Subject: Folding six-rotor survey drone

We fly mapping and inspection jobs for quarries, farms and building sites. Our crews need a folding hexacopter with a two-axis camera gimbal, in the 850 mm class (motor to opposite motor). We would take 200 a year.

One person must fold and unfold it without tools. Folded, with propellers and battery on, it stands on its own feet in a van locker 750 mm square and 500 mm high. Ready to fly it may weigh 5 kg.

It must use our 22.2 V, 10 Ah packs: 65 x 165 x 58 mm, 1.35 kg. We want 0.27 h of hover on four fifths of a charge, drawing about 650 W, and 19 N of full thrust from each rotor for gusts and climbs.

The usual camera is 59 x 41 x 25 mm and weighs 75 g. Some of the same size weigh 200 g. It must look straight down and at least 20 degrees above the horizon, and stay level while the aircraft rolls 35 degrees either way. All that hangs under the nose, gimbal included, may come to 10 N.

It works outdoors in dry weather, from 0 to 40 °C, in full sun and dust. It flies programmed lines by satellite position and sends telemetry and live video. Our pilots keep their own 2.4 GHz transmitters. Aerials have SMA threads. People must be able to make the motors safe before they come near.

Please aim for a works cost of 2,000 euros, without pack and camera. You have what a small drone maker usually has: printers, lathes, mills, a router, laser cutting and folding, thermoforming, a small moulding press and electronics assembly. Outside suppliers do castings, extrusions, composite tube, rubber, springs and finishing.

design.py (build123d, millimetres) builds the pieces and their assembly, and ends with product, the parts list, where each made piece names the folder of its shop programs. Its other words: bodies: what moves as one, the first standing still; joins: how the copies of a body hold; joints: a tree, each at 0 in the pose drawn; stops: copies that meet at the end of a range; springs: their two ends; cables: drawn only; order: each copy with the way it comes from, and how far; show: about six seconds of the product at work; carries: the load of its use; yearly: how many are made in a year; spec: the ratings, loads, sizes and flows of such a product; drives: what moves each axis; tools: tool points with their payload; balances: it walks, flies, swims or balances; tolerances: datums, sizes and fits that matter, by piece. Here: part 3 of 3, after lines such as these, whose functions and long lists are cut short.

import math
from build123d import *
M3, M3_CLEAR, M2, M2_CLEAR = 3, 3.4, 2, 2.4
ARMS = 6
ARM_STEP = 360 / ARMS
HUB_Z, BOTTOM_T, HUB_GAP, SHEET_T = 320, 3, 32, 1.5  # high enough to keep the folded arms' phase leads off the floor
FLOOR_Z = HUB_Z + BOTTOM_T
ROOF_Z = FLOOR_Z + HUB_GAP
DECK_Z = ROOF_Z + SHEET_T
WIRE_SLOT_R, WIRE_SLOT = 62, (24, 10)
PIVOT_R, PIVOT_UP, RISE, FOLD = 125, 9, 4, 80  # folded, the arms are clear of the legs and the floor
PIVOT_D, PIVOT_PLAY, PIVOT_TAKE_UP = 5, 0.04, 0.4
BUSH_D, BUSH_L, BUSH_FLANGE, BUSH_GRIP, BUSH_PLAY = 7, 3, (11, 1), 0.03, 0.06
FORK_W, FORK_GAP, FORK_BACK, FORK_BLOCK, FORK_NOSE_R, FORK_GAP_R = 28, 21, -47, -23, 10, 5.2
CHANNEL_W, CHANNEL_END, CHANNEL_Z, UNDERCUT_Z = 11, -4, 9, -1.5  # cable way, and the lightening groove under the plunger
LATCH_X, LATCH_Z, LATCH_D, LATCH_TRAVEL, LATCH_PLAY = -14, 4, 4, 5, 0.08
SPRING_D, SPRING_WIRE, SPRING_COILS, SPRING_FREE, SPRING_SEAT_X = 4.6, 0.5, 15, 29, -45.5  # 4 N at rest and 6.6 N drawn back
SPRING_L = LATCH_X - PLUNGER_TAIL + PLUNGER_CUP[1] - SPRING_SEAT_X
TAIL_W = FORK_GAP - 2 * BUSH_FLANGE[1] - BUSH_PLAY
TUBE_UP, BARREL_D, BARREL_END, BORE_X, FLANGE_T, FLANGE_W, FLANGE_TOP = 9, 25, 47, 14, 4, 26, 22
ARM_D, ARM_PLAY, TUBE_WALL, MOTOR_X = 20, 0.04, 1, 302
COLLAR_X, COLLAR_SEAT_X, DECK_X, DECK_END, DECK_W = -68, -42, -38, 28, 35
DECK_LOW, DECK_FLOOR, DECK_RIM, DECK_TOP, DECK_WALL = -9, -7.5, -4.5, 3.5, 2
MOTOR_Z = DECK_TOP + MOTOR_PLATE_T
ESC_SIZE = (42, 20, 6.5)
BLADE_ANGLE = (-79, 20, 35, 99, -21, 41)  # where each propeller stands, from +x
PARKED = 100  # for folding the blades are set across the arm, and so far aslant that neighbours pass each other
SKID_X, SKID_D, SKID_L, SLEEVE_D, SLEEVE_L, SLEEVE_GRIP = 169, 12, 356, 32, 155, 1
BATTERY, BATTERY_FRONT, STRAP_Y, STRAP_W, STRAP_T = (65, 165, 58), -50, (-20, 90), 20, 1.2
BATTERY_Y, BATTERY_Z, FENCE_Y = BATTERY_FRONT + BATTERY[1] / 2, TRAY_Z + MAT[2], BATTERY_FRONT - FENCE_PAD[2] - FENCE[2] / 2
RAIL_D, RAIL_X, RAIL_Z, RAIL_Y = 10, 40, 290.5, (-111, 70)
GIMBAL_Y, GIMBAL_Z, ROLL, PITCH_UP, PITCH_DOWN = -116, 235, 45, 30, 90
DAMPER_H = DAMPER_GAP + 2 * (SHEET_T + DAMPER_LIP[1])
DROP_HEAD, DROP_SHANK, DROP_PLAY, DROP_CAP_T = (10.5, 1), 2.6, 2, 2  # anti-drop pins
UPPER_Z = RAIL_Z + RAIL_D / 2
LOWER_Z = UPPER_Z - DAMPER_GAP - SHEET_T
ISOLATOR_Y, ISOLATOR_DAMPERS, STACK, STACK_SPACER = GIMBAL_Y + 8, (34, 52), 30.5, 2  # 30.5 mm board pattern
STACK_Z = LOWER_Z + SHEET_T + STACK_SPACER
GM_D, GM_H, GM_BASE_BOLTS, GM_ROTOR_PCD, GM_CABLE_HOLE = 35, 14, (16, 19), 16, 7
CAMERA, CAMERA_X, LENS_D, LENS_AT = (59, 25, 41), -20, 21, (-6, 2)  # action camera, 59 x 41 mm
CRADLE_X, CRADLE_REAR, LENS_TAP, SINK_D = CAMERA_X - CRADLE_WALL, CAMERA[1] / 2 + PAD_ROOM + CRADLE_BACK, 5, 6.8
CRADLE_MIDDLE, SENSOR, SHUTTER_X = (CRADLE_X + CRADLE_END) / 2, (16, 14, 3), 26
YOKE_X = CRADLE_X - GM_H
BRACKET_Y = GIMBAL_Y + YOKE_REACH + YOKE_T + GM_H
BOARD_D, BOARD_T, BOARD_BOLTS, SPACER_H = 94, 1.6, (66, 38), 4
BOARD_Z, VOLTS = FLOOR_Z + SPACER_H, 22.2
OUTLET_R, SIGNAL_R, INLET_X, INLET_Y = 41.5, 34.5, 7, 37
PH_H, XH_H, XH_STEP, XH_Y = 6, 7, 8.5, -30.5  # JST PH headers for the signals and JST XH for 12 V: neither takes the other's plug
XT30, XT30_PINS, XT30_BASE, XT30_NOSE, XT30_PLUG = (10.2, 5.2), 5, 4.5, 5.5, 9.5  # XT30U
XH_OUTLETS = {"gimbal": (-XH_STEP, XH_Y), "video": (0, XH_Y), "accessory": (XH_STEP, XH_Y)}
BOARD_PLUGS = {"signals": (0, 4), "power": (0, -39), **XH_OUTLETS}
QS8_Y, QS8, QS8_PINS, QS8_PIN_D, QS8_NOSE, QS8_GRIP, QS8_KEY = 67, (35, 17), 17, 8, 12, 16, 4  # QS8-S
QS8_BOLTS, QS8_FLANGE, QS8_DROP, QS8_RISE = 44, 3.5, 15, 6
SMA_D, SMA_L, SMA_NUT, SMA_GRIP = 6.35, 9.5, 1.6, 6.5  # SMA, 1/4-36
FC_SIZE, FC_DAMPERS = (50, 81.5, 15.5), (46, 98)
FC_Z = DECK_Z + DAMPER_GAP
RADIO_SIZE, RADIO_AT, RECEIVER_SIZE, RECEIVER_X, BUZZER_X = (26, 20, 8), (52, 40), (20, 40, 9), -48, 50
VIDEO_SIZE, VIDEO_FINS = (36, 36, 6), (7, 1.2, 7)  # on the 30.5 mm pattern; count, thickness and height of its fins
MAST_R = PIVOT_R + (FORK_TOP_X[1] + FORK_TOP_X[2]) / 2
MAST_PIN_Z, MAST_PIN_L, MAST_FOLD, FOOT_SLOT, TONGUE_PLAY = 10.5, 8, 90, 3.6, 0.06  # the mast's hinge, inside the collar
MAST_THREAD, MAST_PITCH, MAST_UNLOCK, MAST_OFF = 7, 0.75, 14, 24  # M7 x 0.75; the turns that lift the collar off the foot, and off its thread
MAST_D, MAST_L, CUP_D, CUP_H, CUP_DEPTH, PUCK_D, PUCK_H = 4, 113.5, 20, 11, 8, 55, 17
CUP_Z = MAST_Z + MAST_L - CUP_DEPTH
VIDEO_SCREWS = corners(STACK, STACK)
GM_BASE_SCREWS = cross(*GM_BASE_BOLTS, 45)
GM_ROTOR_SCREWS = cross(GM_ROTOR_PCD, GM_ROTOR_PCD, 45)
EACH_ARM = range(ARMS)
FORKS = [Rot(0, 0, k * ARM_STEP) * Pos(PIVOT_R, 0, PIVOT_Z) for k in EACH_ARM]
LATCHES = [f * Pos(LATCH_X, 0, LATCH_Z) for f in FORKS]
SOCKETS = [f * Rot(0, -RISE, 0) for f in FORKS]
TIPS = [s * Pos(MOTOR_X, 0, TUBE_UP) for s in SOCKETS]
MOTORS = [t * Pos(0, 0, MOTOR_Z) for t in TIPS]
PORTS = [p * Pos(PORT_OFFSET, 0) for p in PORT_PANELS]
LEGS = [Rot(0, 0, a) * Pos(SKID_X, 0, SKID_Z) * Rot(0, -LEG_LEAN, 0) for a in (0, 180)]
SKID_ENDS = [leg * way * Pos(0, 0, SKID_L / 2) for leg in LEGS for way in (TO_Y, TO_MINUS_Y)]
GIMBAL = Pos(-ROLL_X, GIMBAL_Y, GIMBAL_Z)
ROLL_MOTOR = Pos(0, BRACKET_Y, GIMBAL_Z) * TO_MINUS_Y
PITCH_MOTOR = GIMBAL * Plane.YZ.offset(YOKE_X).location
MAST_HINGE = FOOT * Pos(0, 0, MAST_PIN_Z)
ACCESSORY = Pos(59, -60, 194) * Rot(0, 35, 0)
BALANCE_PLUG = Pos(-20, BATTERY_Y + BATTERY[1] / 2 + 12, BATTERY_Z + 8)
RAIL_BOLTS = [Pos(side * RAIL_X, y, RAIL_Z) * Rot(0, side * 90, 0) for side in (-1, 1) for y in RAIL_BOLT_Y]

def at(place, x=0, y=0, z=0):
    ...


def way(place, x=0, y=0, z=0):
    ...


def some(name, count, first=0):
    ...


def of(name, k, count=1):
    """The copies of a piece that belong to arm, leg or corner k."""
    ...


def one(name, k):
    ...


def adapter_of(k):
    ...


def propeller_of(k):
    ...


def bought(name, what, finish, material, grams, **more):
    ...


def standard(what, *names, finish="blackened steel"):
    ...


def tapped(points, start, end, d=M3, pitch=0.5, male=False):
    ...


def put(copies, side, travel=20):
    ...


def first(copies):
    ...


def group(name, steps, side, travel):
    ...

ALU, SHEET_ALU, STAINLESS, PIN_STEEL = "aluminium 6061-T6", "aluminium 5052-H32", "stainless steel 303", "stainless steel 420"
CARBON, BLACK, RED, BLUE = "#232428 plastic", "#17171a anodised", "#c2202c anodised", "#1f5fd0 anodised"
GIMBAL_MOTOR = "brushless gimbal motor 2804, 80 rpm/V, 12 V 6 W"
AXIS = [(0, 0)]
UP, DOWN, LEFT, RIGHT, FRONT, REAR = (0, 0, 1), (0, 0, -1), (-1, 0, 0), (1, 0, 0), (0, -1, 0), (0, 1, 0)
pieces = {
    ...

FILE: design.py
    **bought("Roll motor rotor", GIMBAL_MOTOR + ", black", BLACK, ALU, 17, threads=tapped(GM_ROTOR_SCREWS, GM_H, 10.4)),
    **bought("Pitch motor stator", GIMBAL_MOTOR + ", silver", "aluminium", ALU, 22, threads=tapped(GM_BASE_SCREWS, 0, 5)),
    **bought("Pitch motor rotor", GIMBAL_MOTOR + ", silver", "aluminium", ALU, 17, threads=tapped(GM_ROTOR_SCREWS, GM_H, 10.4)),
    **bought("Gimbal controller", "two-axis gimbal controller board 12 V 1.5 A", "#1c5a34 plastic", "FR4", 9),
    **bought("Gimbal sensor", "inertial sensor module MPU-6050, 3.3 V", "black plastic", "FR4", 1),
    **bought("Camera", "action camera 4K with video output, 5 V", "#141416 plastic", "ABS", 75),
    **bought("Battery", "lithium polymer flight battery 6S 22.2 V 10 Ah 25C with balance lead", "#26272b plastic", "PVC", 1350),
    **bought("Balance plug", "JST XH seven-pin plug of the battery's balance lead, 3 A", "white plastic", "PA6", 1),
    **bought("Battery strap", "hook-and-loop strap 20 x 300", "black fabric", "fabric", 5, flexible=True),
    **bought("Battery grip pad", "self-adhesive non-slip pad 50 x 30 x 1", "black rubber", "silicone", 1.7),
    **bought("Battery stop pad", "self-adhesive foam pad 40 x 12 x 2", "black rubber", "foam", 0.2),
    **bought("Battery socket", "QS8-S panel connector, male, 110 A lasting and 180 A peak", "black plastic", "PA6", 28),
    **bought("Battery plug", "QS8-S anti-spark cable plug, female, 110 A lasting and 180 A peak", "black plastic", "PA6", 24),
    **bought("Motor outlet", "XT30UPB board connector, female, 15 A lasting and 30 A peak", "#e8b818 plastic", "PA6", 0.9),
    **bought("Motor plug", "XT30U cable plug, male, 15 A lasting and 30 A peak", "#e8b818 plastic", "PA6", 0.8),
    **bought("Accessory plug", "JST RCY two-pin cable plug 3 A", "#c2202c plastic", "PA6", 1),
    **bought("Flight controller", "flight controller with gyroscopes, accelerometers and barometer, 5 V 2.5 W", "black plastic", "ABS", 38),
    **bought("Receiver", "2.4 GHz serial receiver module 5 V with antenna connector", "black plastic", "ABS", 12),
    **bought("Buzzer", "piezo buzzer 5 V", "black plastic", "ABS", 4),
    **bought("Telemetry radio", "915 MHz telemetry radio module 5 V 0.5 W", "black plastic", "ABS", 10),
    **bought("Video transmitter", "5.8 GHz video transmitter module 12 V 3 W in a finned case", BLACK, ALU, 22, threads=tapped(VIDEO_SCREWS, 0, VIDEO_SIZE[2])),
    **bought("Antenna socket", "SMA bulkhead connector with pigtail", "brass", "brass C360", 3, threads=tapped(AXIS, 0, SMA_L, SMA_D, 0.706, True)),
    **bought("Antenna socket nut", "SMA nut 1/4-36", "brass", "brass C360", 0.3, threads=tapped(AXIS, 0, SMA_NUT, SMA_D, 0.706)),
    **bought("Telemetry antenna", "915 MHz elbow whip antenna, SMA", "black plastic", "ABS", 8, threads=tapped(AXIS, 0, SMA_GRIP, SMA_D, 0.706)),
    **bought("Video antenna", "5.8 GHz elbow dipole antenna, SMA", "black plastic", "ABS", 7, threads=tapped(AXIS, 0, SMA_GRIP, SMA_D, 0.706)),
    **bought("Receiver antenna", "2.4 GHz elbow whip antenna, SMA", "black plastic", "ABS", 8, threads=tapped(AXIS, 0, SMA_GRIP, SMA_D, 0.706)),
    **bought("Safety switch", "safety push button switch M6, 5 V", "#c2202c plastic", "PA6", 3, threads=tapped(AXIS, 0, 6, 6, 0.75, True)),
    **bought("GPS puck", "GPS and compass module 5 V", "#23262d plastic", "ASA", 28),
    **bought("Gimbal damper", "gimbal damping ball 14 mm, for 100 g", "black rubber", "silicone", 1.2),
    **bought("Controller damper", "flight controller damping ball 14 mm, 25 Shore A, for 12 g", "black rubber", "silicone", 0.6),
    **bought("Anti-drop pin", "anti-drop pin for 14 mm damping balls", "black plastic", "PA6", 0.25,
             threads=tapped(AXIS, -DAMPER_H - DROP_PLAY, -DAMPER_H - DROP_PLAY - DROP_CAP_T, M2, 0.4, True)),
    **bought("Anti-drop cap", "screw cap of an anti-drop pin", "black plastic", "PA6", 0.2, threads=tapped(AXIS, 0, DROP_CAP_T, M2, 0.4)),
    **bought("Grommet", "grommet 10 x 13 x 6", "black rubber", "rubber EPDM", 0.8),
    **bought("Root grommet", "sleeve grommet 9 x 11 x 6", "black rubber", "rubber EPDM", 0.3),
    **bought("Tip grommet", "sleeve grommet 9 x 11 x 4", "black rubber", "rubber EPDM", 0.2),
    **bought("Camera pad", "self-adhesive foam pad 24 x 30 x 1.5", "black rubber", "foam", 0.2),
    **bought("Stack spacer", "nylon spacer 3.2 x 6 x 2", "black plastic", "PA6", 0.05),
    **bought("Board spacer", "nylon spacer 3.2 x 6 x 4", "black plastic", "PA6", 0.1),
    # Every screw, stud, knob and plain nut is set with medium thread lock, but for the dome screws: it would craze the ASA
    **standard("ISO7380 M3x6", "Top screw", "Dome screw", "Motor screw", "Saddle screw", "Pitch motor screw"),
    **standard("ISO4017 M3x6", "Yoke screw"),  # an open spanner reaches them from above and below, to set the roll balance with the camera on
    **standard("ISO7380 M3x6", "Pivot screw, thread lock", finish="stainless steel"), **standard("ISO7089 M3", "Pivot washer", finish="stainless steel"),
    **standard("ISO7380 M3x8", "Bottom screw", "Standoff screw", "Plate screw", "Leg block screw", "Tray screw", "Hanger screw", "Bracket screw",
               "Stack screw", "Battery stop screw", "Video transmitter screw"),
    **standard("ISO7380 M3x10", "Mast screw", "Roll motor screw"), **standard("ISO7380 M3x12", "Prop screw", "Battery socket screw"),
    **standard("ISO7380 M3x16", "Board screw", "Rail bolt"),
    **standard("ISO4762 M3x8", "Adapter screw"), **standard("ISO4762 M3x12", "Socket screw", "Leg clamp screw"),
    **standard("ISO4762 M3x16", "Collar screw", "Tee ear bolt"), **standard("ISO4762 M3x20", "Tee bolt"), **standard("ISO4762 M3x25", "Leg bolt", "Tee cross bolt"),
    **standard("ISO4762 M2x6", "Lens clamp screw"), **standard("ISO10642 M3x6", "Cradle screw"),
    **standard("ISO10511 M3", "Leg nut", "Tee nut", "Tee cross nut", "Tee ear nut", "Rail nut", "Board nut", "Battery socket nut"),
    **standard("ISO4032 M3", "Stack nut"), **standard("ISO4035 M6x0.75", "Switch nut"),
    **standard("ISO2338 2x4", "Arm key pin", "Leg key pin", finish="stainless steel"), **standard("ISO2338 2x8", "Mast pin", finish="stainless steel"),
}

bodies, joins, joints, stops, springs, drives, cables = {"frame": ["Bottom plate-1"]}, [], [], [], [], [], []


def motor_fixed(k):
    return [one("Motor base", k), one("Motor stator", k), *of("Motor bearing", k, 2)]


def motor_moving(k):
    return [one("Motor rotor", k), one("Motor shaft", k)]


def key_pins(k):
    """In the socket, and in the motor housing."""
    return [one("Arm key pin", k), one("Arm key pin", k + ARMS)]


def parked(k):
    """The rotor's angle for folding."""
    return (k * ARM_STEP + PARKED - BLADE_ANGLE[k] + 90) % 180 - 90


# Latch pin, slots and lobe get PTFE grease. The pivot screws draw the fork's cheeks on to the bushes, and are set for a drag of 0.75 N m,
# so that an unlatched arm doesn't fall. The latch holds the arm both open and folded.
for k in EACH_ARM:
    latch, arm, rotor, fold = (f"{word} {k + 1}" for word in ("latch", "arm", "rotor", "fold"))
    fork_k, socket_k, pin_k = one("Hinge fork", k), one("Arm socket", k), one("Latch pin", k)
    bodies[latch] = [pin_k, one("Latch plunger", k), *of("Latch knob", k, 2)]
    bodies[arm] = [socket_k, *of("Pivot bush", k, 2), *of("Socket screw", k, 2), one("Arm tube", k), one("Motor housing", k), *of("Collar screw", k, 2),
                   *key_pins(k), one("Root grommet", k), one("Tip grommet", k),
                   one("Speed controller", k), one("Motor plate", k), *of("Plate screw", k, 4), *of("Motor screw", k, 4), *motor_fixed(k)]
    bodies[rotor] = [*motor_moving(k), adapter_of(k), *of("Adapter screw", k, 2), propeller_of(k), one("Prop cap", k), *of("Prop screw", k, 2)]
    joins += [[socket_k, one("Arm tube", k), "clamp"], [one("Motor housing", k), one("Arm tube", k), "clamp"],
              [key_pins(k)[0], socket_k, "press"], [key_pins(k)[1], one("Motor housing", k), "press"],
              *[[copy, socket_k, "press"] for copy in of("Pivot bush", k, 2)],
              [one("Root grommet", k), socket_k, "press"], [one("Tip grommet", k), one("Motor housing", k), "press"],
              [one("Speed controller", k), one("Motor housing", k), "glue"],  # double-sided tape
              [one("Motor outlet", k), "Distribution board-1", "solder"],
              [one("Motor plug", k), one("Motor outlet", k), "press"],  # sprung contacts
              [one("Latch plunger", k), pin_k, "press"]]  # this fit carries nothing: the bore guides the plunger, and the knobs keep the pin
    joints += [
        {"name": latch, "type": "slide", "on": "frame", "moves": latch, "at": at(LATCHES[k]), "axis": way(FORKS[k], x=-1), "range": [0, LATCH_TRAVEL]},
        {"name": fold, "type": "hinge", "on": "frame", "moves": arm, "at": at(FORKS[k]), "axis": way(FORKS[k], y=1),
         "range": [0, FOLD], "after": {latch: LATCH_TRAVEL, rotor: parked(k)}, "holds_by": [pin_k, socket_k]},
        {"name": rotor, "type": "hinge", "on": arm, "moves": rotor, "at": at(MOTORS[k], z=12), "axis": way(MOTORS[k], z=1)}]
    stops += [{"joint": latch, "at": 0, "between": [pin_k, socket_k]}, {"joint": latch, "at": LATCH_TRAVEL, "between": [pin_k, fork_k]},
              *[{"joint": fold, "at": end, "between": [socket_k, fork_k]} for end in (0, FOLD)]]
    springs.append({"copy": one("Latch spring", k), "from": ["frame", at(FORKS[k], SPRING_SEAT_X, 0, LATCH_Z)],
                    "to": [latch, at(FORKS[k], SPRING_SEAT_X + SPRING_L, 0, LATCH_Z)]})
    drives.append({"joint": rotor, "by": [one("Motor stator", k), one("Motor rotor", k)], "rated": 0.35, "peak": 0.5, "speed": 39000, "brake": False})

# The mast folds forward once its collar is screwed up, clear of the foot
bodies["mast"], bodies["mast collar"] = ["Mast ferrule-1", "Mast-1", "Mast cup-1", "GPS puck-1"], ["Mast collar-1"]
joints += [{"name": "mast fold", "type": "hinge", "on": "frame", "moves": "mast", "at": at(MAST_HINGE), "axis": [1, 0, 0], "range": [0, MAST_FOLD],
            "after": {"mast lock": 360 * MAST_UNLOCK}, "holds_by": ["Mast collar-1", "Mast foot-1"]},
           {"name": "mast lock", "type": "screw", "on": "mast", "moves": "mast collar", "at": at(MAST_HINGE), "axis": [0, 0, 1], "pitch": MAST_PITCH,
            "range": [0, 360 * MAST_OFF], "comes_out": True}]
stops += [{"joint": "mast fold", "at": end, "between": ["Mast ferrule-1", "Mast foot-1"]} for end in (0, MAST_FOLD)]
stops += [{"joint": "mast lock", "at": 0, "between": ["Mast collar-1", "Mast foot-1"]}]

bodies["yoke"] = ["Roll motor rotor-1", "Gimbal yoke-1", *some("Yoke screw", 4), "Pitch motor stator-1", *some("Pitch motor screw", 4)]
bodies["cradle"] = ["Pitch motor rotor-1", "Camera cradle-1", *some("Cradle screw", 4), "Gimbal sensor-1", "Camera pad-1", "Camera-1",
                    "Lens clamp-1", *some("Lens clamp screw", 4)]
joints += [{"name": "gimbal roll", "type": "hinge", "on": "frame", "moves": "yoke", "at": at(ROLL_MOTOR, z=GM_H / 2), "axis": [0, 1, 0], "range": [-ROLL, ROLL]},
           {"name": "gimbal pitch", "type": "hinge", "on": "yoke", "moves": "cradle", "at": at(PITCH_MOTOR, z=GM_H / 2), "axis": [1, 0, 0],
            "range": [-PITCH_UP, PITCH_DOWN]}]
drives += [{"joint": f"gimbal {name.lower()}", "by": [f"{name} motor stator-1", f"{name} motor rotor-1"],
            "rated": 0.04, "peak": 0.06, "speed": speed, "brake": False} for name, speed in (("Roll", 90), ("Pitch", 60))]

for k in range(2):
    joins += [[one("Leg clamp", k), one("Leg tube", k), "clamp"], [one("Leg key pin", k), one("Leg clamp", k), "press"]]
    joins += [[one("Anti-drop pin", k), one("Gimbal damper", 3 * k), "press"], [one("Battery grip pad", k), "Battery tray-1", "glue"]]
    joins += [[copy, one("Skid tube", k), "press"] for copy in of("Foam sleeve", k, 2) + of("End plug", k, 2)]
    joins += [[copy, one("Payload rail", k), "press"] for copy in of("Grommet", k, 2)]
    joins += [[one("Battery strap", k), copy, "tie"] for copy in ("Battery-1", "Battery tray-1")]  # closed by hook and loop
for k in range(4):
    joins += [[one("Grommet", k), one("Rail hanger", k), "snap"]]
    joins += [[one("Controller damper", k), plate, "snap"] for plate in ("Top plate-1", "Controller plate-1")]
    joins += [[one("Gimbal damper", k), plate, "snap"] for plate in ("Isolator upper plate-1", "Isolator lower plate-1")]
# These are stuck on with double-sided tape, and can be peeled off
joins += [["Flight controller-1", "Controller plate-1", "glue"], ["Receiver-1", "Top plate-1", "glue"], ["Buzzer-1", "Top plate-1", "glue"],
          ["Telemetry radio-1", "Bottom plate-1", "glue"], ["Battery stop pad-1", "Battery stop-1", "glue"],
          ["Gimbal sensor-1", "Camera cradle-1", "glue"], ["Camera pad-1", "Camera cradle-1", "glue"], ["GPS puck-1", "Mast cup-1", "glue"]]
joins += [["Mast cup-1", "Mast-1", "glue"], ["Mast-1", "Mast ferrule-1", "glue"]]  # epoxy
joins += [["Mast pin-1", "Mast foot-1", "press"]]
joins += [["Battery plug-1", "Battery socket-1", "press"]]  # sprung contacts, plugged by hand before each flight


def arm_steps(k):
    """Hinge, tube and motor housing are built on the bench; the leads are threaded before the tube is clamped."""
    out, side, up = way(FORKS[k], x=1), way(FORKS[k], y=1), way(SOCKETS[k], z=1)
    other, along, down = way(FORKS[k], y=-1), way(SOCKETS[k], x=1), way(SOCKETS[k], z=-1)
    knobs = of("Latch knob", k, 2)
    drive = [first(one("Motor plate", k)), put(motor_fixed(k) + motor_moving(k), up, 40), put(of("Motor screw", k, 4), down),
             put(adapter_of(k), up), put(of("Adapter screw", k, 2), up, 30)]
    bushes, keys = of("Pivot bush", k, 2), key_pins(k)
    tail = [first(one("Arm socket", k)), put(bushes[0], side), put(bushes[1], other), put(keys[0], other), put(one("Root grommet", k), along, 45)]
    pod = [first(one("Motor housing", k)), put(keys[1], other), put(one("Tip grommet", k), way(SOCKETS[k], x=-1), 35)]
    return [first(one("Hinge fork", k)),
            *group(f"plunger {k + 1}", [first(one("Latch plunger", k)), put(one("Latch spring", k), way(FORKS[k], x=-1), 30)], out, 60),
            *group(f"latch pin {k + 1}", [first(one("Latch pin", k)), put(knobs[0], side)], side, 45), put(knobs[1], other),
            *group(f"socket {k + 1}", tail, out, 40), put(one("Pivot pin", k), other, 40),
            *[put(copy, face) for name in ("Pivot washer", "Pivot screw, thread lock") for copy, face in zip(of(name, k, 2), (side, other))],
            put(one("Arm tube", k), along, 50), put(of("Socket screw", k, 2), other), *group(f"housing {k + 1}", pod, along, 40),
            put(of("Collar screw", k, 2), other, 30), put(one("Speed controller", k), up),
            *group(f"drive {k + 1}", drive, up, 30), put(of("Plate screw", k, 4), up, 40)]


def leg_steps(k):
    out, inward, up = way(LEGS[k], x=1), way(LEGS[k], x=-1), way(LEGS[k], z=1)
    halves, ends = of("Tee half", k, 2), [way(e, z=1) for e in SKID_ENDS[2 * k:2 * k + 2]]
    return [first(halves[1]), put([one("Leg tube", k), one("Skid tube", k)], out), put(halves[0], out),
            put(of("Tee bolt", k, 2) + of("Tee cross bolt", k) + of("Tee ear bolt", k, 2), out, 35),
            put(of("Tee nut", k, 2) + of("Tee cross nut", k) + of("Tee ear nut", k, 2), inward),
            *[put(copy, end, SLEEVE_L + 10) for copy, end in zip(of("Foam sleeve", k, 2), ends)],
            *[put(copy, end) for copy, end in zip(of("End plug", k, 2), ends)],
            put(one("Leg clamp", k), up, 130), put([one("Leg key pin", k), one("Leg clamp screw", k)], way(LEGS[k], y=-1))]


gimbal_steps = [
    first("Roll bracket-1"), put(["Roll motor stator-1", "Roll motor rotor-1"], FRONT), put(some("Roll motor screw", 4), REAR),
    put("Gimbal yoke-1", FRONT), put(some("Yoke screw", 4), FRONT),
    put(["Pitch motor stator-1", "Pitch motor rotor-1"], FRONT, 50), put(some("Pitch motor screw", 4), LEFT),
    put("Camera cradle-1", FRONT, 50), put(some("Cradle screw", 4), RIGHT, 40), put("Gimbal sensor-1", UP, 40),
    put("Camera pad-1", FRONT, 40), put("Camera-1", FRONT, 40), put("Lens clamp-1", FRONT), put(some("Lens clamp screw", 4), FRONT),
    *group("isolator", [first("Isolator lower plate-1"), put(some("Stack screw", 4), DOWN), put(some("Stack spacer", 4), UP),
                        put("Gimbal controller-1", UP), put(some("Stack nut", 4), UP), put(some("Gimbal damper", 4), UP)], UP, 20),
    put(some("Bracket screw", 2), UP),
    *group("gimbal mount", [first("Isolator upper plate-1"), put(some("Payload rail", 2), DOWN), put(some("Rail saddle", 4), DOWN),
                            put(some("Saddle screw", 8), UP)], UP, 20),
    put(some("Anti-drop pin", 2), UP, 30), put(some("Anti-drop cap", 2), DOWN, 8)]


def rail_bolt_steps(k):
    return [put(one("Rail bolt", k), way(RAIL_BOLTS[k], z=1)), put(one("Rail nut", k), way(RAIL_BOLTS[k], z=-1))]


# The outlets, and the battery socket's two short leads, are soldered to the board on the bench
board_steps = [first("Distribution board-1"), put(some("Motor outlet", ARMS), UP)]

order = [first("Bottom plate-1"), put(some("Leg block", 2), DOWN), put(some("Leg block screw", 8), UP),
         *[s for k in range(4) for s in group(f"hanger {k + 1}", [first(one("Rail hanger", k)), put(one("Grommet", k), FRONT)], DOWN, 20)],
         put(some("Hanger screw", 8), UP), put(some("Hub standoff", ARMS), UP), put(some("Standoff screw", ARMS), DOWN),
         put("Video transmitter-1", DOWN), put(some("Video transmitter screw", 4), UP), put(some("Board screw", 4), DOWN), put(some("Board spacer", 4), UP),
         *group("board", board_steps, UP, 50), put("Battery socket-1", UP), put(some("Board nut", 4), UP),
         put(some("Battery socket screw", 2), DOWN), put(some("Battery socket nut", 2), UP), put("Telemetry radio-1", UP)]
for k in EACH_ARM:
    order += [*group(f"arm {k + 1}", arm_steps(k), UP, 50), put(of("Bottom screw", k, 4), DOWN), put(one("Motor plug", k), UP)]
for k, (inner, *outer) in enumerate([("Antenna socket-1", "Antenna socket nut-1", "Telemetry antenna-1"),
                                     ("Antenna socket-2", "Antenna socket nut-2", "Video antenna-1"),
                                     ("Antenna socket-3", "Antenna socket nut-3", "Receiver antenna-1"), ("Safety switch-1", "Switch nut-1")]):
    fittings = [put(inner, way(PORTS[k], z=-1)), *[put(copy, way(PORTS[k], z=1)) for copy in outer]]
    order += group(f"port {k + 1}", [first(one("Port panel", k)), *fittings], UP, 80)
order += [
    put(some("Side panel", 2), UP, 50),
    *group("top", [first("Top plate-1"), put(some("Controller damper", 4), UP), put("Controller plate-1", UP), put("Flight controller-1", UP),
                   put(["Receiver-1", "Buzzer-1"], UP)], UP, 80),
    put(some("Top screw", 4 * ARMS - 2), UP), put(some("Dome post", ARMS), UP),
    *group("mast", [first("Mast foot-1"), put("Mast ferrule-1", UP), put("Mast pin-1", RIGHT), put("Mast-1", UP), put("Mast collar-1", UP, 150),
                    put("Mast cup-1", UP), put("GPS puck-1", UP)], UP, 30),
    put(some("Mast screw", 4), UP),
    *group("gimbal", gimbal_steps + rail_bolt_steps(0) + rail_bolt_steps(2), FRONT, 200), *rail_bolt_steps(1), *rail_bolt_steps(3)]
for k in range(2):
    order += [*group(f"leg {k + 1}", leg_steps(k), way(LEGS[k], z=-1), 60),
              put(one("Leg bolt", k), way(LEGS[k], y=-1), 30), put(one("Leg nut", k), way(LEGS[k], y=1))]
order += [*group("tray", [first("Battery tray-1"), put(["Battery stop-1", *some("Battery grip pad", 2)], UP), put(some("Battery stop screw", 2), DOWN),
                          put("Battery stop pad-1", REAR)], DOWN, 40),
          put(some("Tray screw", 4), DOWN), put("Dome-1", UP, 40), put(some("Dome screw", ARMS), UP)]
for k in EACH_ARM:
    up = way(MOTORS[k], z=1)
    order += [put(propeller_of(k), up), put(one("Prop cap", k), up), put(of("Prop screw", k, 2), up)]
order += [put("Battery-1", REAR, 180), {"put": some("Battery strap", 2), "in_place": "wound"}, put("Battery plug-1", DOWN, 15),
          put("Balance plug-1", REAR), put("Accessory plug-1", DOWN)]

# Supply rails
#   22.2 V, 36 A in hover, 60 A in a climb and 124 A for seconds with all motors at their peak: battery (8 AWG), QS8, two short 10 AWG leads,
#   shunt, planes of the distribution board, and an XT30 to each arm (20.3 A peak). As is usual in such aircraft the motors have no fuse and the pack no
#   cut-off, for either would drop the aircraft. The flight controller watches voltage and current and lands on a low pack; the
#   charger watches each cell through the balance lead.
#   5 V, 1.25 A (2.5 A at most): fuse F1 and converter U1; through the power lead to the flight controller, which feeds
#   receiver, GPS, buzzer, switch and telemetry radio.
#   12 V, 1.5 A (2 A at most): fuse F2 and converter U2; to the gimbal controller, the accessory plug and the video transmitter,
#   which gives the camera its 5 V through the video lead. The three outlets are JST XH (3 A) with one pin-out, and any 12 V lead may take any of them.
# Drivers and inputs
#   Rotors 1 to 6: a 40 A controller under each motor, three phase leads; a 16 AWG pair (XT30) and a signal pair (JST PH) through fork and tube.
#   Gimbal motors and the sensor on the cradle: the gimbal controller, a lead each. It takes its pitch command from the flight controller.
#   GPS and compass, receiver, buzzer, telemetry: the flight controller's sockets. Current and voltage: its power lead.
#   Receiver, telemetry radio and video transmitter: a pigtail each, to an antenna outside the hub.
#   The safety switch blocks all six motor outputs; pulling the QS8 cuts everything.
def cable(d, finish, *points):
    cables.append({"d": d, "finish": finish, "through": [[body, list(p), list(Vector(*w).normalized())] for body, p, w in points]})


def fixed(d, finish, *points):
    cable(d, finish, *[("frame", p, w) for p, w in points])


def board_plug(name):
    return (*BOARD_PLUGS[name], BOARD_Z + BOARD_T + (XH_H if name in XH_OUTLETS else PH_H))


def from_controller(x, y, heading):
    """A lead rises out of a socket in the flight controller's lid, and turns level."""
    level = Vector(*heading).normalized()
    return [((x, y, FC_TOP - 2), UP), ((x + 10 * level.X, y + 10 * level.Y, FC_TOP + 9), heading)]


RED_WIRE, BLACK_WIRE, WHITE_WIRE = "#b81c22 plastic", "black rubber", "white plastic"
FC_TOP = FC_Z + SHEET_T + FC_SIZE[2]
BOARD_TOP, STACK_TOP, PHASE_LOOP = BOARD_Z + BOARD_T, STACK_Z + BOARD_T + 3, 7
SLACK_BOW = 19  # each arm's leads bow aside in the hub, and give the 14 mm that folding takes

for k in EACH_ARM:
    arm, hub, tip = f"arm {k + 1}", Rot(0, 0, k * ARM_STEP), TIPS[k]
    out, along, back = way(hub, x=1), way(tip, x=1), way(tip, x=-1)
    for d, finish, r, y, lift, foot in ((2.6, RED_WIRE, OUTLET_R, XT30_PINS / 2, 0, XT30_BASE + XT30_PLUG),
                                        (2.6, BLACK_WIRE, OUTLET_R, -XT30_PINS / 2, 0, XT30_BASE + XT30_PLUG), (1.6, WHITE_WIRE, SIGNAL_R, 0, 1.5, PH_H)):
        cable(d, finish, ("frame", at(hub, r, y, BOARD_TOP + foot), UP), ("frame", at(hub, 52, y + SLACK_BOW, ROOF_Z - 4 + lift), way(hub, 1, 0.3)),
              ("frame", at(hub, 69, y + SLACK_BOW / 2, ROOF_Z - 8 + lift), way(hub, 0.6, -1, -0.2)),
              ("frame", at(FORKS[k], FORK_BACK + 3, 0.9 * y, CHANNEL_Z + 3 + lift), out),
              ("frame", at(FORKS[k], LATCH_X, 0.9 * y, CHANNEL_Z + 3 + lift), out),
              (arm, at(SOCKETS[k], BORE_X, 0.8 * y, TUBE_UP + lift), along), (arm, at(tip, DECK_X, 0.8 * y, lift - 1), along),
              (arm, at(tip, -ESC_SIZE[0] / 2, y, DECK_FLOOR + 3.5), along))
    for y, finish in ((-4, RED_WIRE), (0, BLACK_WIRE), (4, BLACK_WIRE)):
        cable(2.6, finish, (arm, at(tip, ESC_SIZE[0] / 2, y, DECK_FLOOR + 2), along), (arm, at(tip, DECK_END, y, 2 - PHASE_LOOP), along),
              (arm, at(tip, DECK_END + PHASE_LOOP, y, 2), way(tip, z=1)), (arm, at(tip, DECK_END, y, 2 + PHASE_LOOP), back),
              (arm, at(tip, 19.6, y, MOTOR_Z + 3.5), back))

BATTERY_REAR, QS8_END = BATTERY_Y + BATTERY[1] / 2, FLOOR_Z - QS8_DROP - QS8_GRIP
for side, finish in ((1, RED_WIRE), (-1, BLACK_WIRE)):
    x = side * QS8_PINS / 2
    fixed(6, finish, ((x, BATTERY_REAR, BATTERY_Z + 37), REAR), ((x, BATTERY_REAR + 20, BATTERY_Z + 57), UP), ((x, BATTERY_REAR, QS8_END - 19), FRONT),
          ((x, QS8_Y + 19, QS8_END - 19), FRONT), ((x, QS8_Y, QS8_END), UP))
    fixed(5, finish, ((x, QS8_Y, FLOOR_Z + QS8_RISE), UP), (((x + side * INLET_X) / 2, (QS8_Y + INLET_Y) / 2, FLOOR_Z + 22), FRONT),
          ((side * INLET_X, INLET_Y, BOARD_TOP), DOWN))
fixed(3, RED_WIRE, (at(BALANCE_PLUG, y=-12, z=30), REAR), (at(BALANCE_PLUG, z=18), DOWN), (at(BALANCE_PLUG, z=8), DOWN))


def to_gimbal_controller(n):
    """From the hub's front slot in a bow round the right rail's inner side, and down through the isolator's window."""
    return [((24 + 2 * n, -48 - 2 * n, HUB_Z - 11), (1, 0, -0.8)), ((26 + 2 * n, -74, UPPER_Z + 10), (-0.4, -1, 0)),
            ((7 * n - 3, ISOLATOR_Y + 14.5, UPPER_Z + 1), (-0.3, 0, -1)), ((7 * n - 3.5, ISOLATOR_Y + 14.5, STACK_TOP), DOWN)]


# Flight controller: motor signals, power lead, gimbal command, GPS, receiver, buzzer, telemetry, safety switch
fixed(3, WHITE_WIRE, ((0, FC_SIZE[1] / 2 - 4, FC_TOP - 8), REAR), ((0, WIRE_SLOT_R, DECK_Z + 2), DOWN), ((0, WIRE_SLOT_R - 11, ROOF_Z - 7), FRONT),
      ((0, 17, ROOF_Z - 7), FRONT), (board_plug("signals"), DOWN))
fixed(2.4, RED_WIRE, *from_controller(13, -28, FRONT), ((5, -WIRE_SLOT_R, DECK_Z + 4), DOWN), ((3, -51, ROOF_Z - 8), REAR), (board_plug("power"), DOWN))
fixed(1.6, BLACK_WIRE, *from_controller(-13, -28, FRONT), ((-7, -WIRE_SLOT_R, DECK_Z + 4), DOWN), ((-7, -WIRE_SLOT_R, HUB_Z + 1), DOWN),
      ((0, -WIRE_SLOT_R + 4, HUB_Z - 6), (1, 0.5, 0)), *to_gimbal_controller(0))
cable(3, BLACK_WIRE, *[("frame", p, w) for p, w in (*from_controller(13, 14, RIGHT), ((48, 14.5, FC_TOP - 8), DOWN), ((66, 15, DECK_Z + 5), RIGHT),
                                                    ((100, 15, DECK_Z + 5), RIGHT))],
      *[("mast", p, UP) for p in ((MAST_R + 11, 7, DECK_Z + 40), (MAST_R + 4, 3, DECK_Z + 80), (MAST_R + 14, 4, CUP_Z - 2), (MAST_R + 14, 4, CUP_Z + CUP_H))])
fixed(1.6, WHITE_WIRE, *from_controller(-13, 14, LEFT), ((-44, 33, DECK_Z + 17), DOWN), ((RECEIVER_X, RECEIVER_SIZE[1] / 2, DECK_Z + 5), FRONT))
fixed(1.6, RED_WIRE, *from_controller(13, -14, RIGHT), ((46, -24, DECK_Z + 16), DOWN), ((BUZZER_X, -11, DECK_Z + 4), REAR))
fixed(1.6, BLACK_WIRE, *from_controller(13, 28, REAR), ((8, WIRE_SLOT_R, DECK_Z + 4), DOWN), ((9, WIRE_SLOT_R, ROOF_Z - 2), DOWN),
      ((24, 56, FLOOR_Z + 12), (1, -0.5, -0.5)), ((RADIO_AT[0] - RADIO_SIZE[0] / 2, RADIO_AT[1] + 6, FLOOR_Z + 5), RIGHT))
fixed(1.6, BLACK_WIRE, *from_controller(-13, 28, REAR), ((-8, WIRE_SLOT_R, DECK_Z + 4), DOWN), ((-9, WIRE_SLOT_R + 1, ROOF_Z - 2), DOWN),
      (at(PORTS[3], z=-7), way(PORTS[3], z=1)))

# Antenna pigtails, and the 12 V leads
VIDEO_FRONT, VIDEO_Z = -VIDEO_SIZE[1] / 2, HUB_Z - VIDEO_SIZE[2] / 2
fixed(1.4, BLACK_WIRE, ((RADIO_AT[0] + 6, RADIO_AT[1] - 8, FLOOR_Z + RADIO_SIZE[2]), UP), (at(PORTS[0], z=-7), way(PORTS[0], z=1)))
fixed(1.4, BLACK_WIRE, ((8, VIDEO_FRONT, VIDEO_Z), FRONT), ((7, -50, VIDEO_Z - 3), FRONT), ((7, -WIRE_SLOT_R - 2.5, HUB_Z + 1), UP),
      ((22, -60, FLOOR_Z + 10), (1, 0.4, 0)), ((54, -36, FLOOR_Z + 12), (1, 0.2, 0.2)), (at(PORTS[1], z=-7), way(PORTS[1], z=1)))
fixed(1.4, BLACK_WIRE, ((RECEIVER_X + 5, RECEIVER_SIZE[1] / 2, DECK_Z + 3), REAR), ((-36, WIRE_SLOT_R - 2, DECK_Z + 4), (1, 0.5, 0)),
      ((-16, WIRE_SLOT_R + 3, DECK_Z + 6), RIGHT), ((-7, WIRE_SLOT_R + 3, ROOF_Z), DOWN), ((-20, 56, FLOOR_Z + 16), (-1, -0.6, -0.1)),
      ((-58, 30, FLOOR_Z + 14), (-1, -0.2, 0)), (at(PORTS[2], z=-7), way(PORTS[2], z=1)))
fixed(1.6, RED_WIRE, (board_plug("video"), UP), ((-1, -44, BOARD_TOP + 13), FRONT), ((0, -WIRE_SLOT_R - 1, HUB_Z + 1), DOWN),
      ((0, -50, VIDEO_Z - 8), REAR), ((0, VIDEO_FRONT, VIDEO_Z), REAR))
fixed(2, RED_WIRE, (board_plug("gimbal"), UP), ((-7, -44, BOARD_TOP + 15), FRONT), ((-3, -WIRE_SLOT_R, FLOOR_Z + 2), DOWN),
      ((5, -WIRE_SLOT_R + 3, HUB_Z - 5), (1, 0.4, -0.2)), *to_gimbal_controller(1))
fixed(1.6, RED_WIRE, (board_plug("accessory"), UP), ((8, -44, BOARD_TOP + 14), FRONT), ((3, -WIRE_SLOT_R + 2, FLOOR_Z + 2), DOWN),
      ((10, -WIRE_SLOT_R + 4, HUB_Z - 4), (1, 0.3, -0.1)), ((34, -52, HUB_Z - 7), (1, 0, -0.3)), ((54, -52, RAIL_Z - 6), DOWN),
      ((68, -57, 227), (0.3, 0, -1)), (at(ACCESSORY, z=14), way(ACCESSORY, z=-1)))


# Gimbal: roll motor, pitch motor, sensor, and the camera's video lead. Those that cross an axis hang in a loose bow.
def from_gimbal_controller(x):
    return [("frame", (x, ISOLATOR_Y + 17, STACK_TOP - 1.5), REAR), ("frame", (x, ISOLATOR_Y + 24, LOWER_Z - 1), DOWN)]


cable(1.6, BLACK_WIRE, *from_gimbal_controller(0), ("frame", (0, BRACKET_Y - 2, GIMBAL_Z + GM_D / 2), DOWN))
cable(1.6, BLACK_WIRE, *from_gimbal_controller(-4), ("frame", at(GIMBAL, -26, 37, 35), LEFT), ("frame", at(GIMBAL, -52, 40, 24), (-0.3, 0, -1)),
      ("yoke", at(GIMBAL, YOKE_X - 8, 27, 6), FRONT), ("yoke", at(GIMBAL, YOKE_X - 4, 12, GM_D / 2 + 6), (1, -1, 0.5)),
      ("yoke", at(GIMBAL, YOKE_X + 2, 0, GM_D / 2), DOWN))
cable(1.2, WHITE_WIRE, *from_gimbal_controller(4), ("frame", at(GIMBAL, 12, 28, 34), (1, -0.2, -0.3)), ("yoke", at(GIMBAL, 32, 24, 14), DOWN),
      ("cradle", at(GIMBAL, CRADLE_MIDDLE + SENSOR[0] / 2, CRADLE_REAR + SENSOR[2] / 2), LEFT))
cable(2, WHITE_WIRE, ("cradle", at(GIMBAL, CAMERA_X + CAMERA[0], 4, 0), RIGHT), ("frame", at(GIMBAL, 62, 35, -15), (0.5, 1, 0)),
      ("frame", at(GIMBAL, 56, 54, 25), (-0.2, 0, 1)), ("frame", (56, -60, HUB_Z - 22), (-0.4, 0, 1)), ("frame", (32, -42, HUB_Z - 13), (-1, 0.2, 0.1)),
      ("frame", (14, -32, VIDEO_Z - 2), (-0.2, 1, 0.2)), ("frame", (13, VIDEO_FRONT, VIDEO_Z), REAR))


def rotors(turns, to_fold=False):
    """Neighbours turn opposite ways."""
    return {f"rotor {k + 1}": 360 * turns * (-1) ** k + (parked(k) if to_fold else 0) for k in EACH_ARM}


def each(joint, value):
    return {f"{joint} {k + 1}": value for k in EACH_ARM}


product = {
    "name": "Folding hexacopter survey drone",
    "yearly": 200,
    "pieces": pieces, "bodies": bodies, "joins": joins, "joints": joints, "stops": stops, "springs": springs, "drives": drives,
    "cables": cables, "order": order,
    "balances": True,
    "tools": [{"on": "Camera-1", "at": at(GIMBAL, CAMERA_X + CAMERA[0] / 2), "payload_kg": 0.125}],  # 200 g with the camera that is drawn
    "carries": [{"on": some("Payload rail", 2), "newtons": 10}],
    "show": [{"move": rotors(1), "seconds": 0.5},
             {"move": {**rotors(5), "gimbal pitch": PITCH_DOWN}, "seconds": 1.1, "steady": True},
             {"move": {**rotors(8), "gimbal pitch": 20, "gimbal roll": 35}, "seconds": 0.8, "steady": True},
             {"move": {**rotors(11), "gimbal pitch": -20, "gimbal roll": -35}, "seconds": 0.8, "steady": True},
             {"move": {**rotors(12, to_fold=True), "gimbal pitch": 0, "gimbal roll": 0}, "seconds": 0.5},
             {"move": {**each("latch", LATCH_TRAVEL), "mast lock": 360 * MAST_UNLOCK}, "seconds": 0.3},
             {"move": {**each("fold", FOLD), "mast fold": MAST_FOLD}, "seconds": 1},
             {"move": each("latch", 0), "seconds": 0.2}, {"move": each("latch", LATCH_TRAVEL), "seconds": 0.2},
             {"move": {**each("fold", 0), "mast fold": 0}, "seconds": 1}, {"move": {**each("latch", 0), "mast lock": 0}, "seconds": 0.3}],
    "tolerances": {
        "Hinge fork": {"general": "ISO 2768-fH", "features": [{"at": [0, FORK_W / 2 - 1, 0], "d": PIVOT_D, "size": "H7"}]},
        "Arm socket": {"general": "ISO 2768-fH", "features": [{"at": [0, TAIL_W / 2 - 1, 0], "d": BUSH_D, "size": "H7"},
                                                              {"at": [BARREL_END - 5, 0, TUBE_UP], "d": ARM_D, "size": "H8"}]}},
    # The take-off mass is the sum of the parts as drawn. Power and run time are worked out for hovering
    # on four fifths of the charge. The load is one rotor's full thrust.
    "spec": {"grams": 4800, "volts": VOLTS, "watts": 790, "run_hours": 0.22, "use": "outdoor",
             "loads": [{"on": "Prop cap-1", "newtons": 19, "way": way(MOTORS[0], z=1)}]},
}
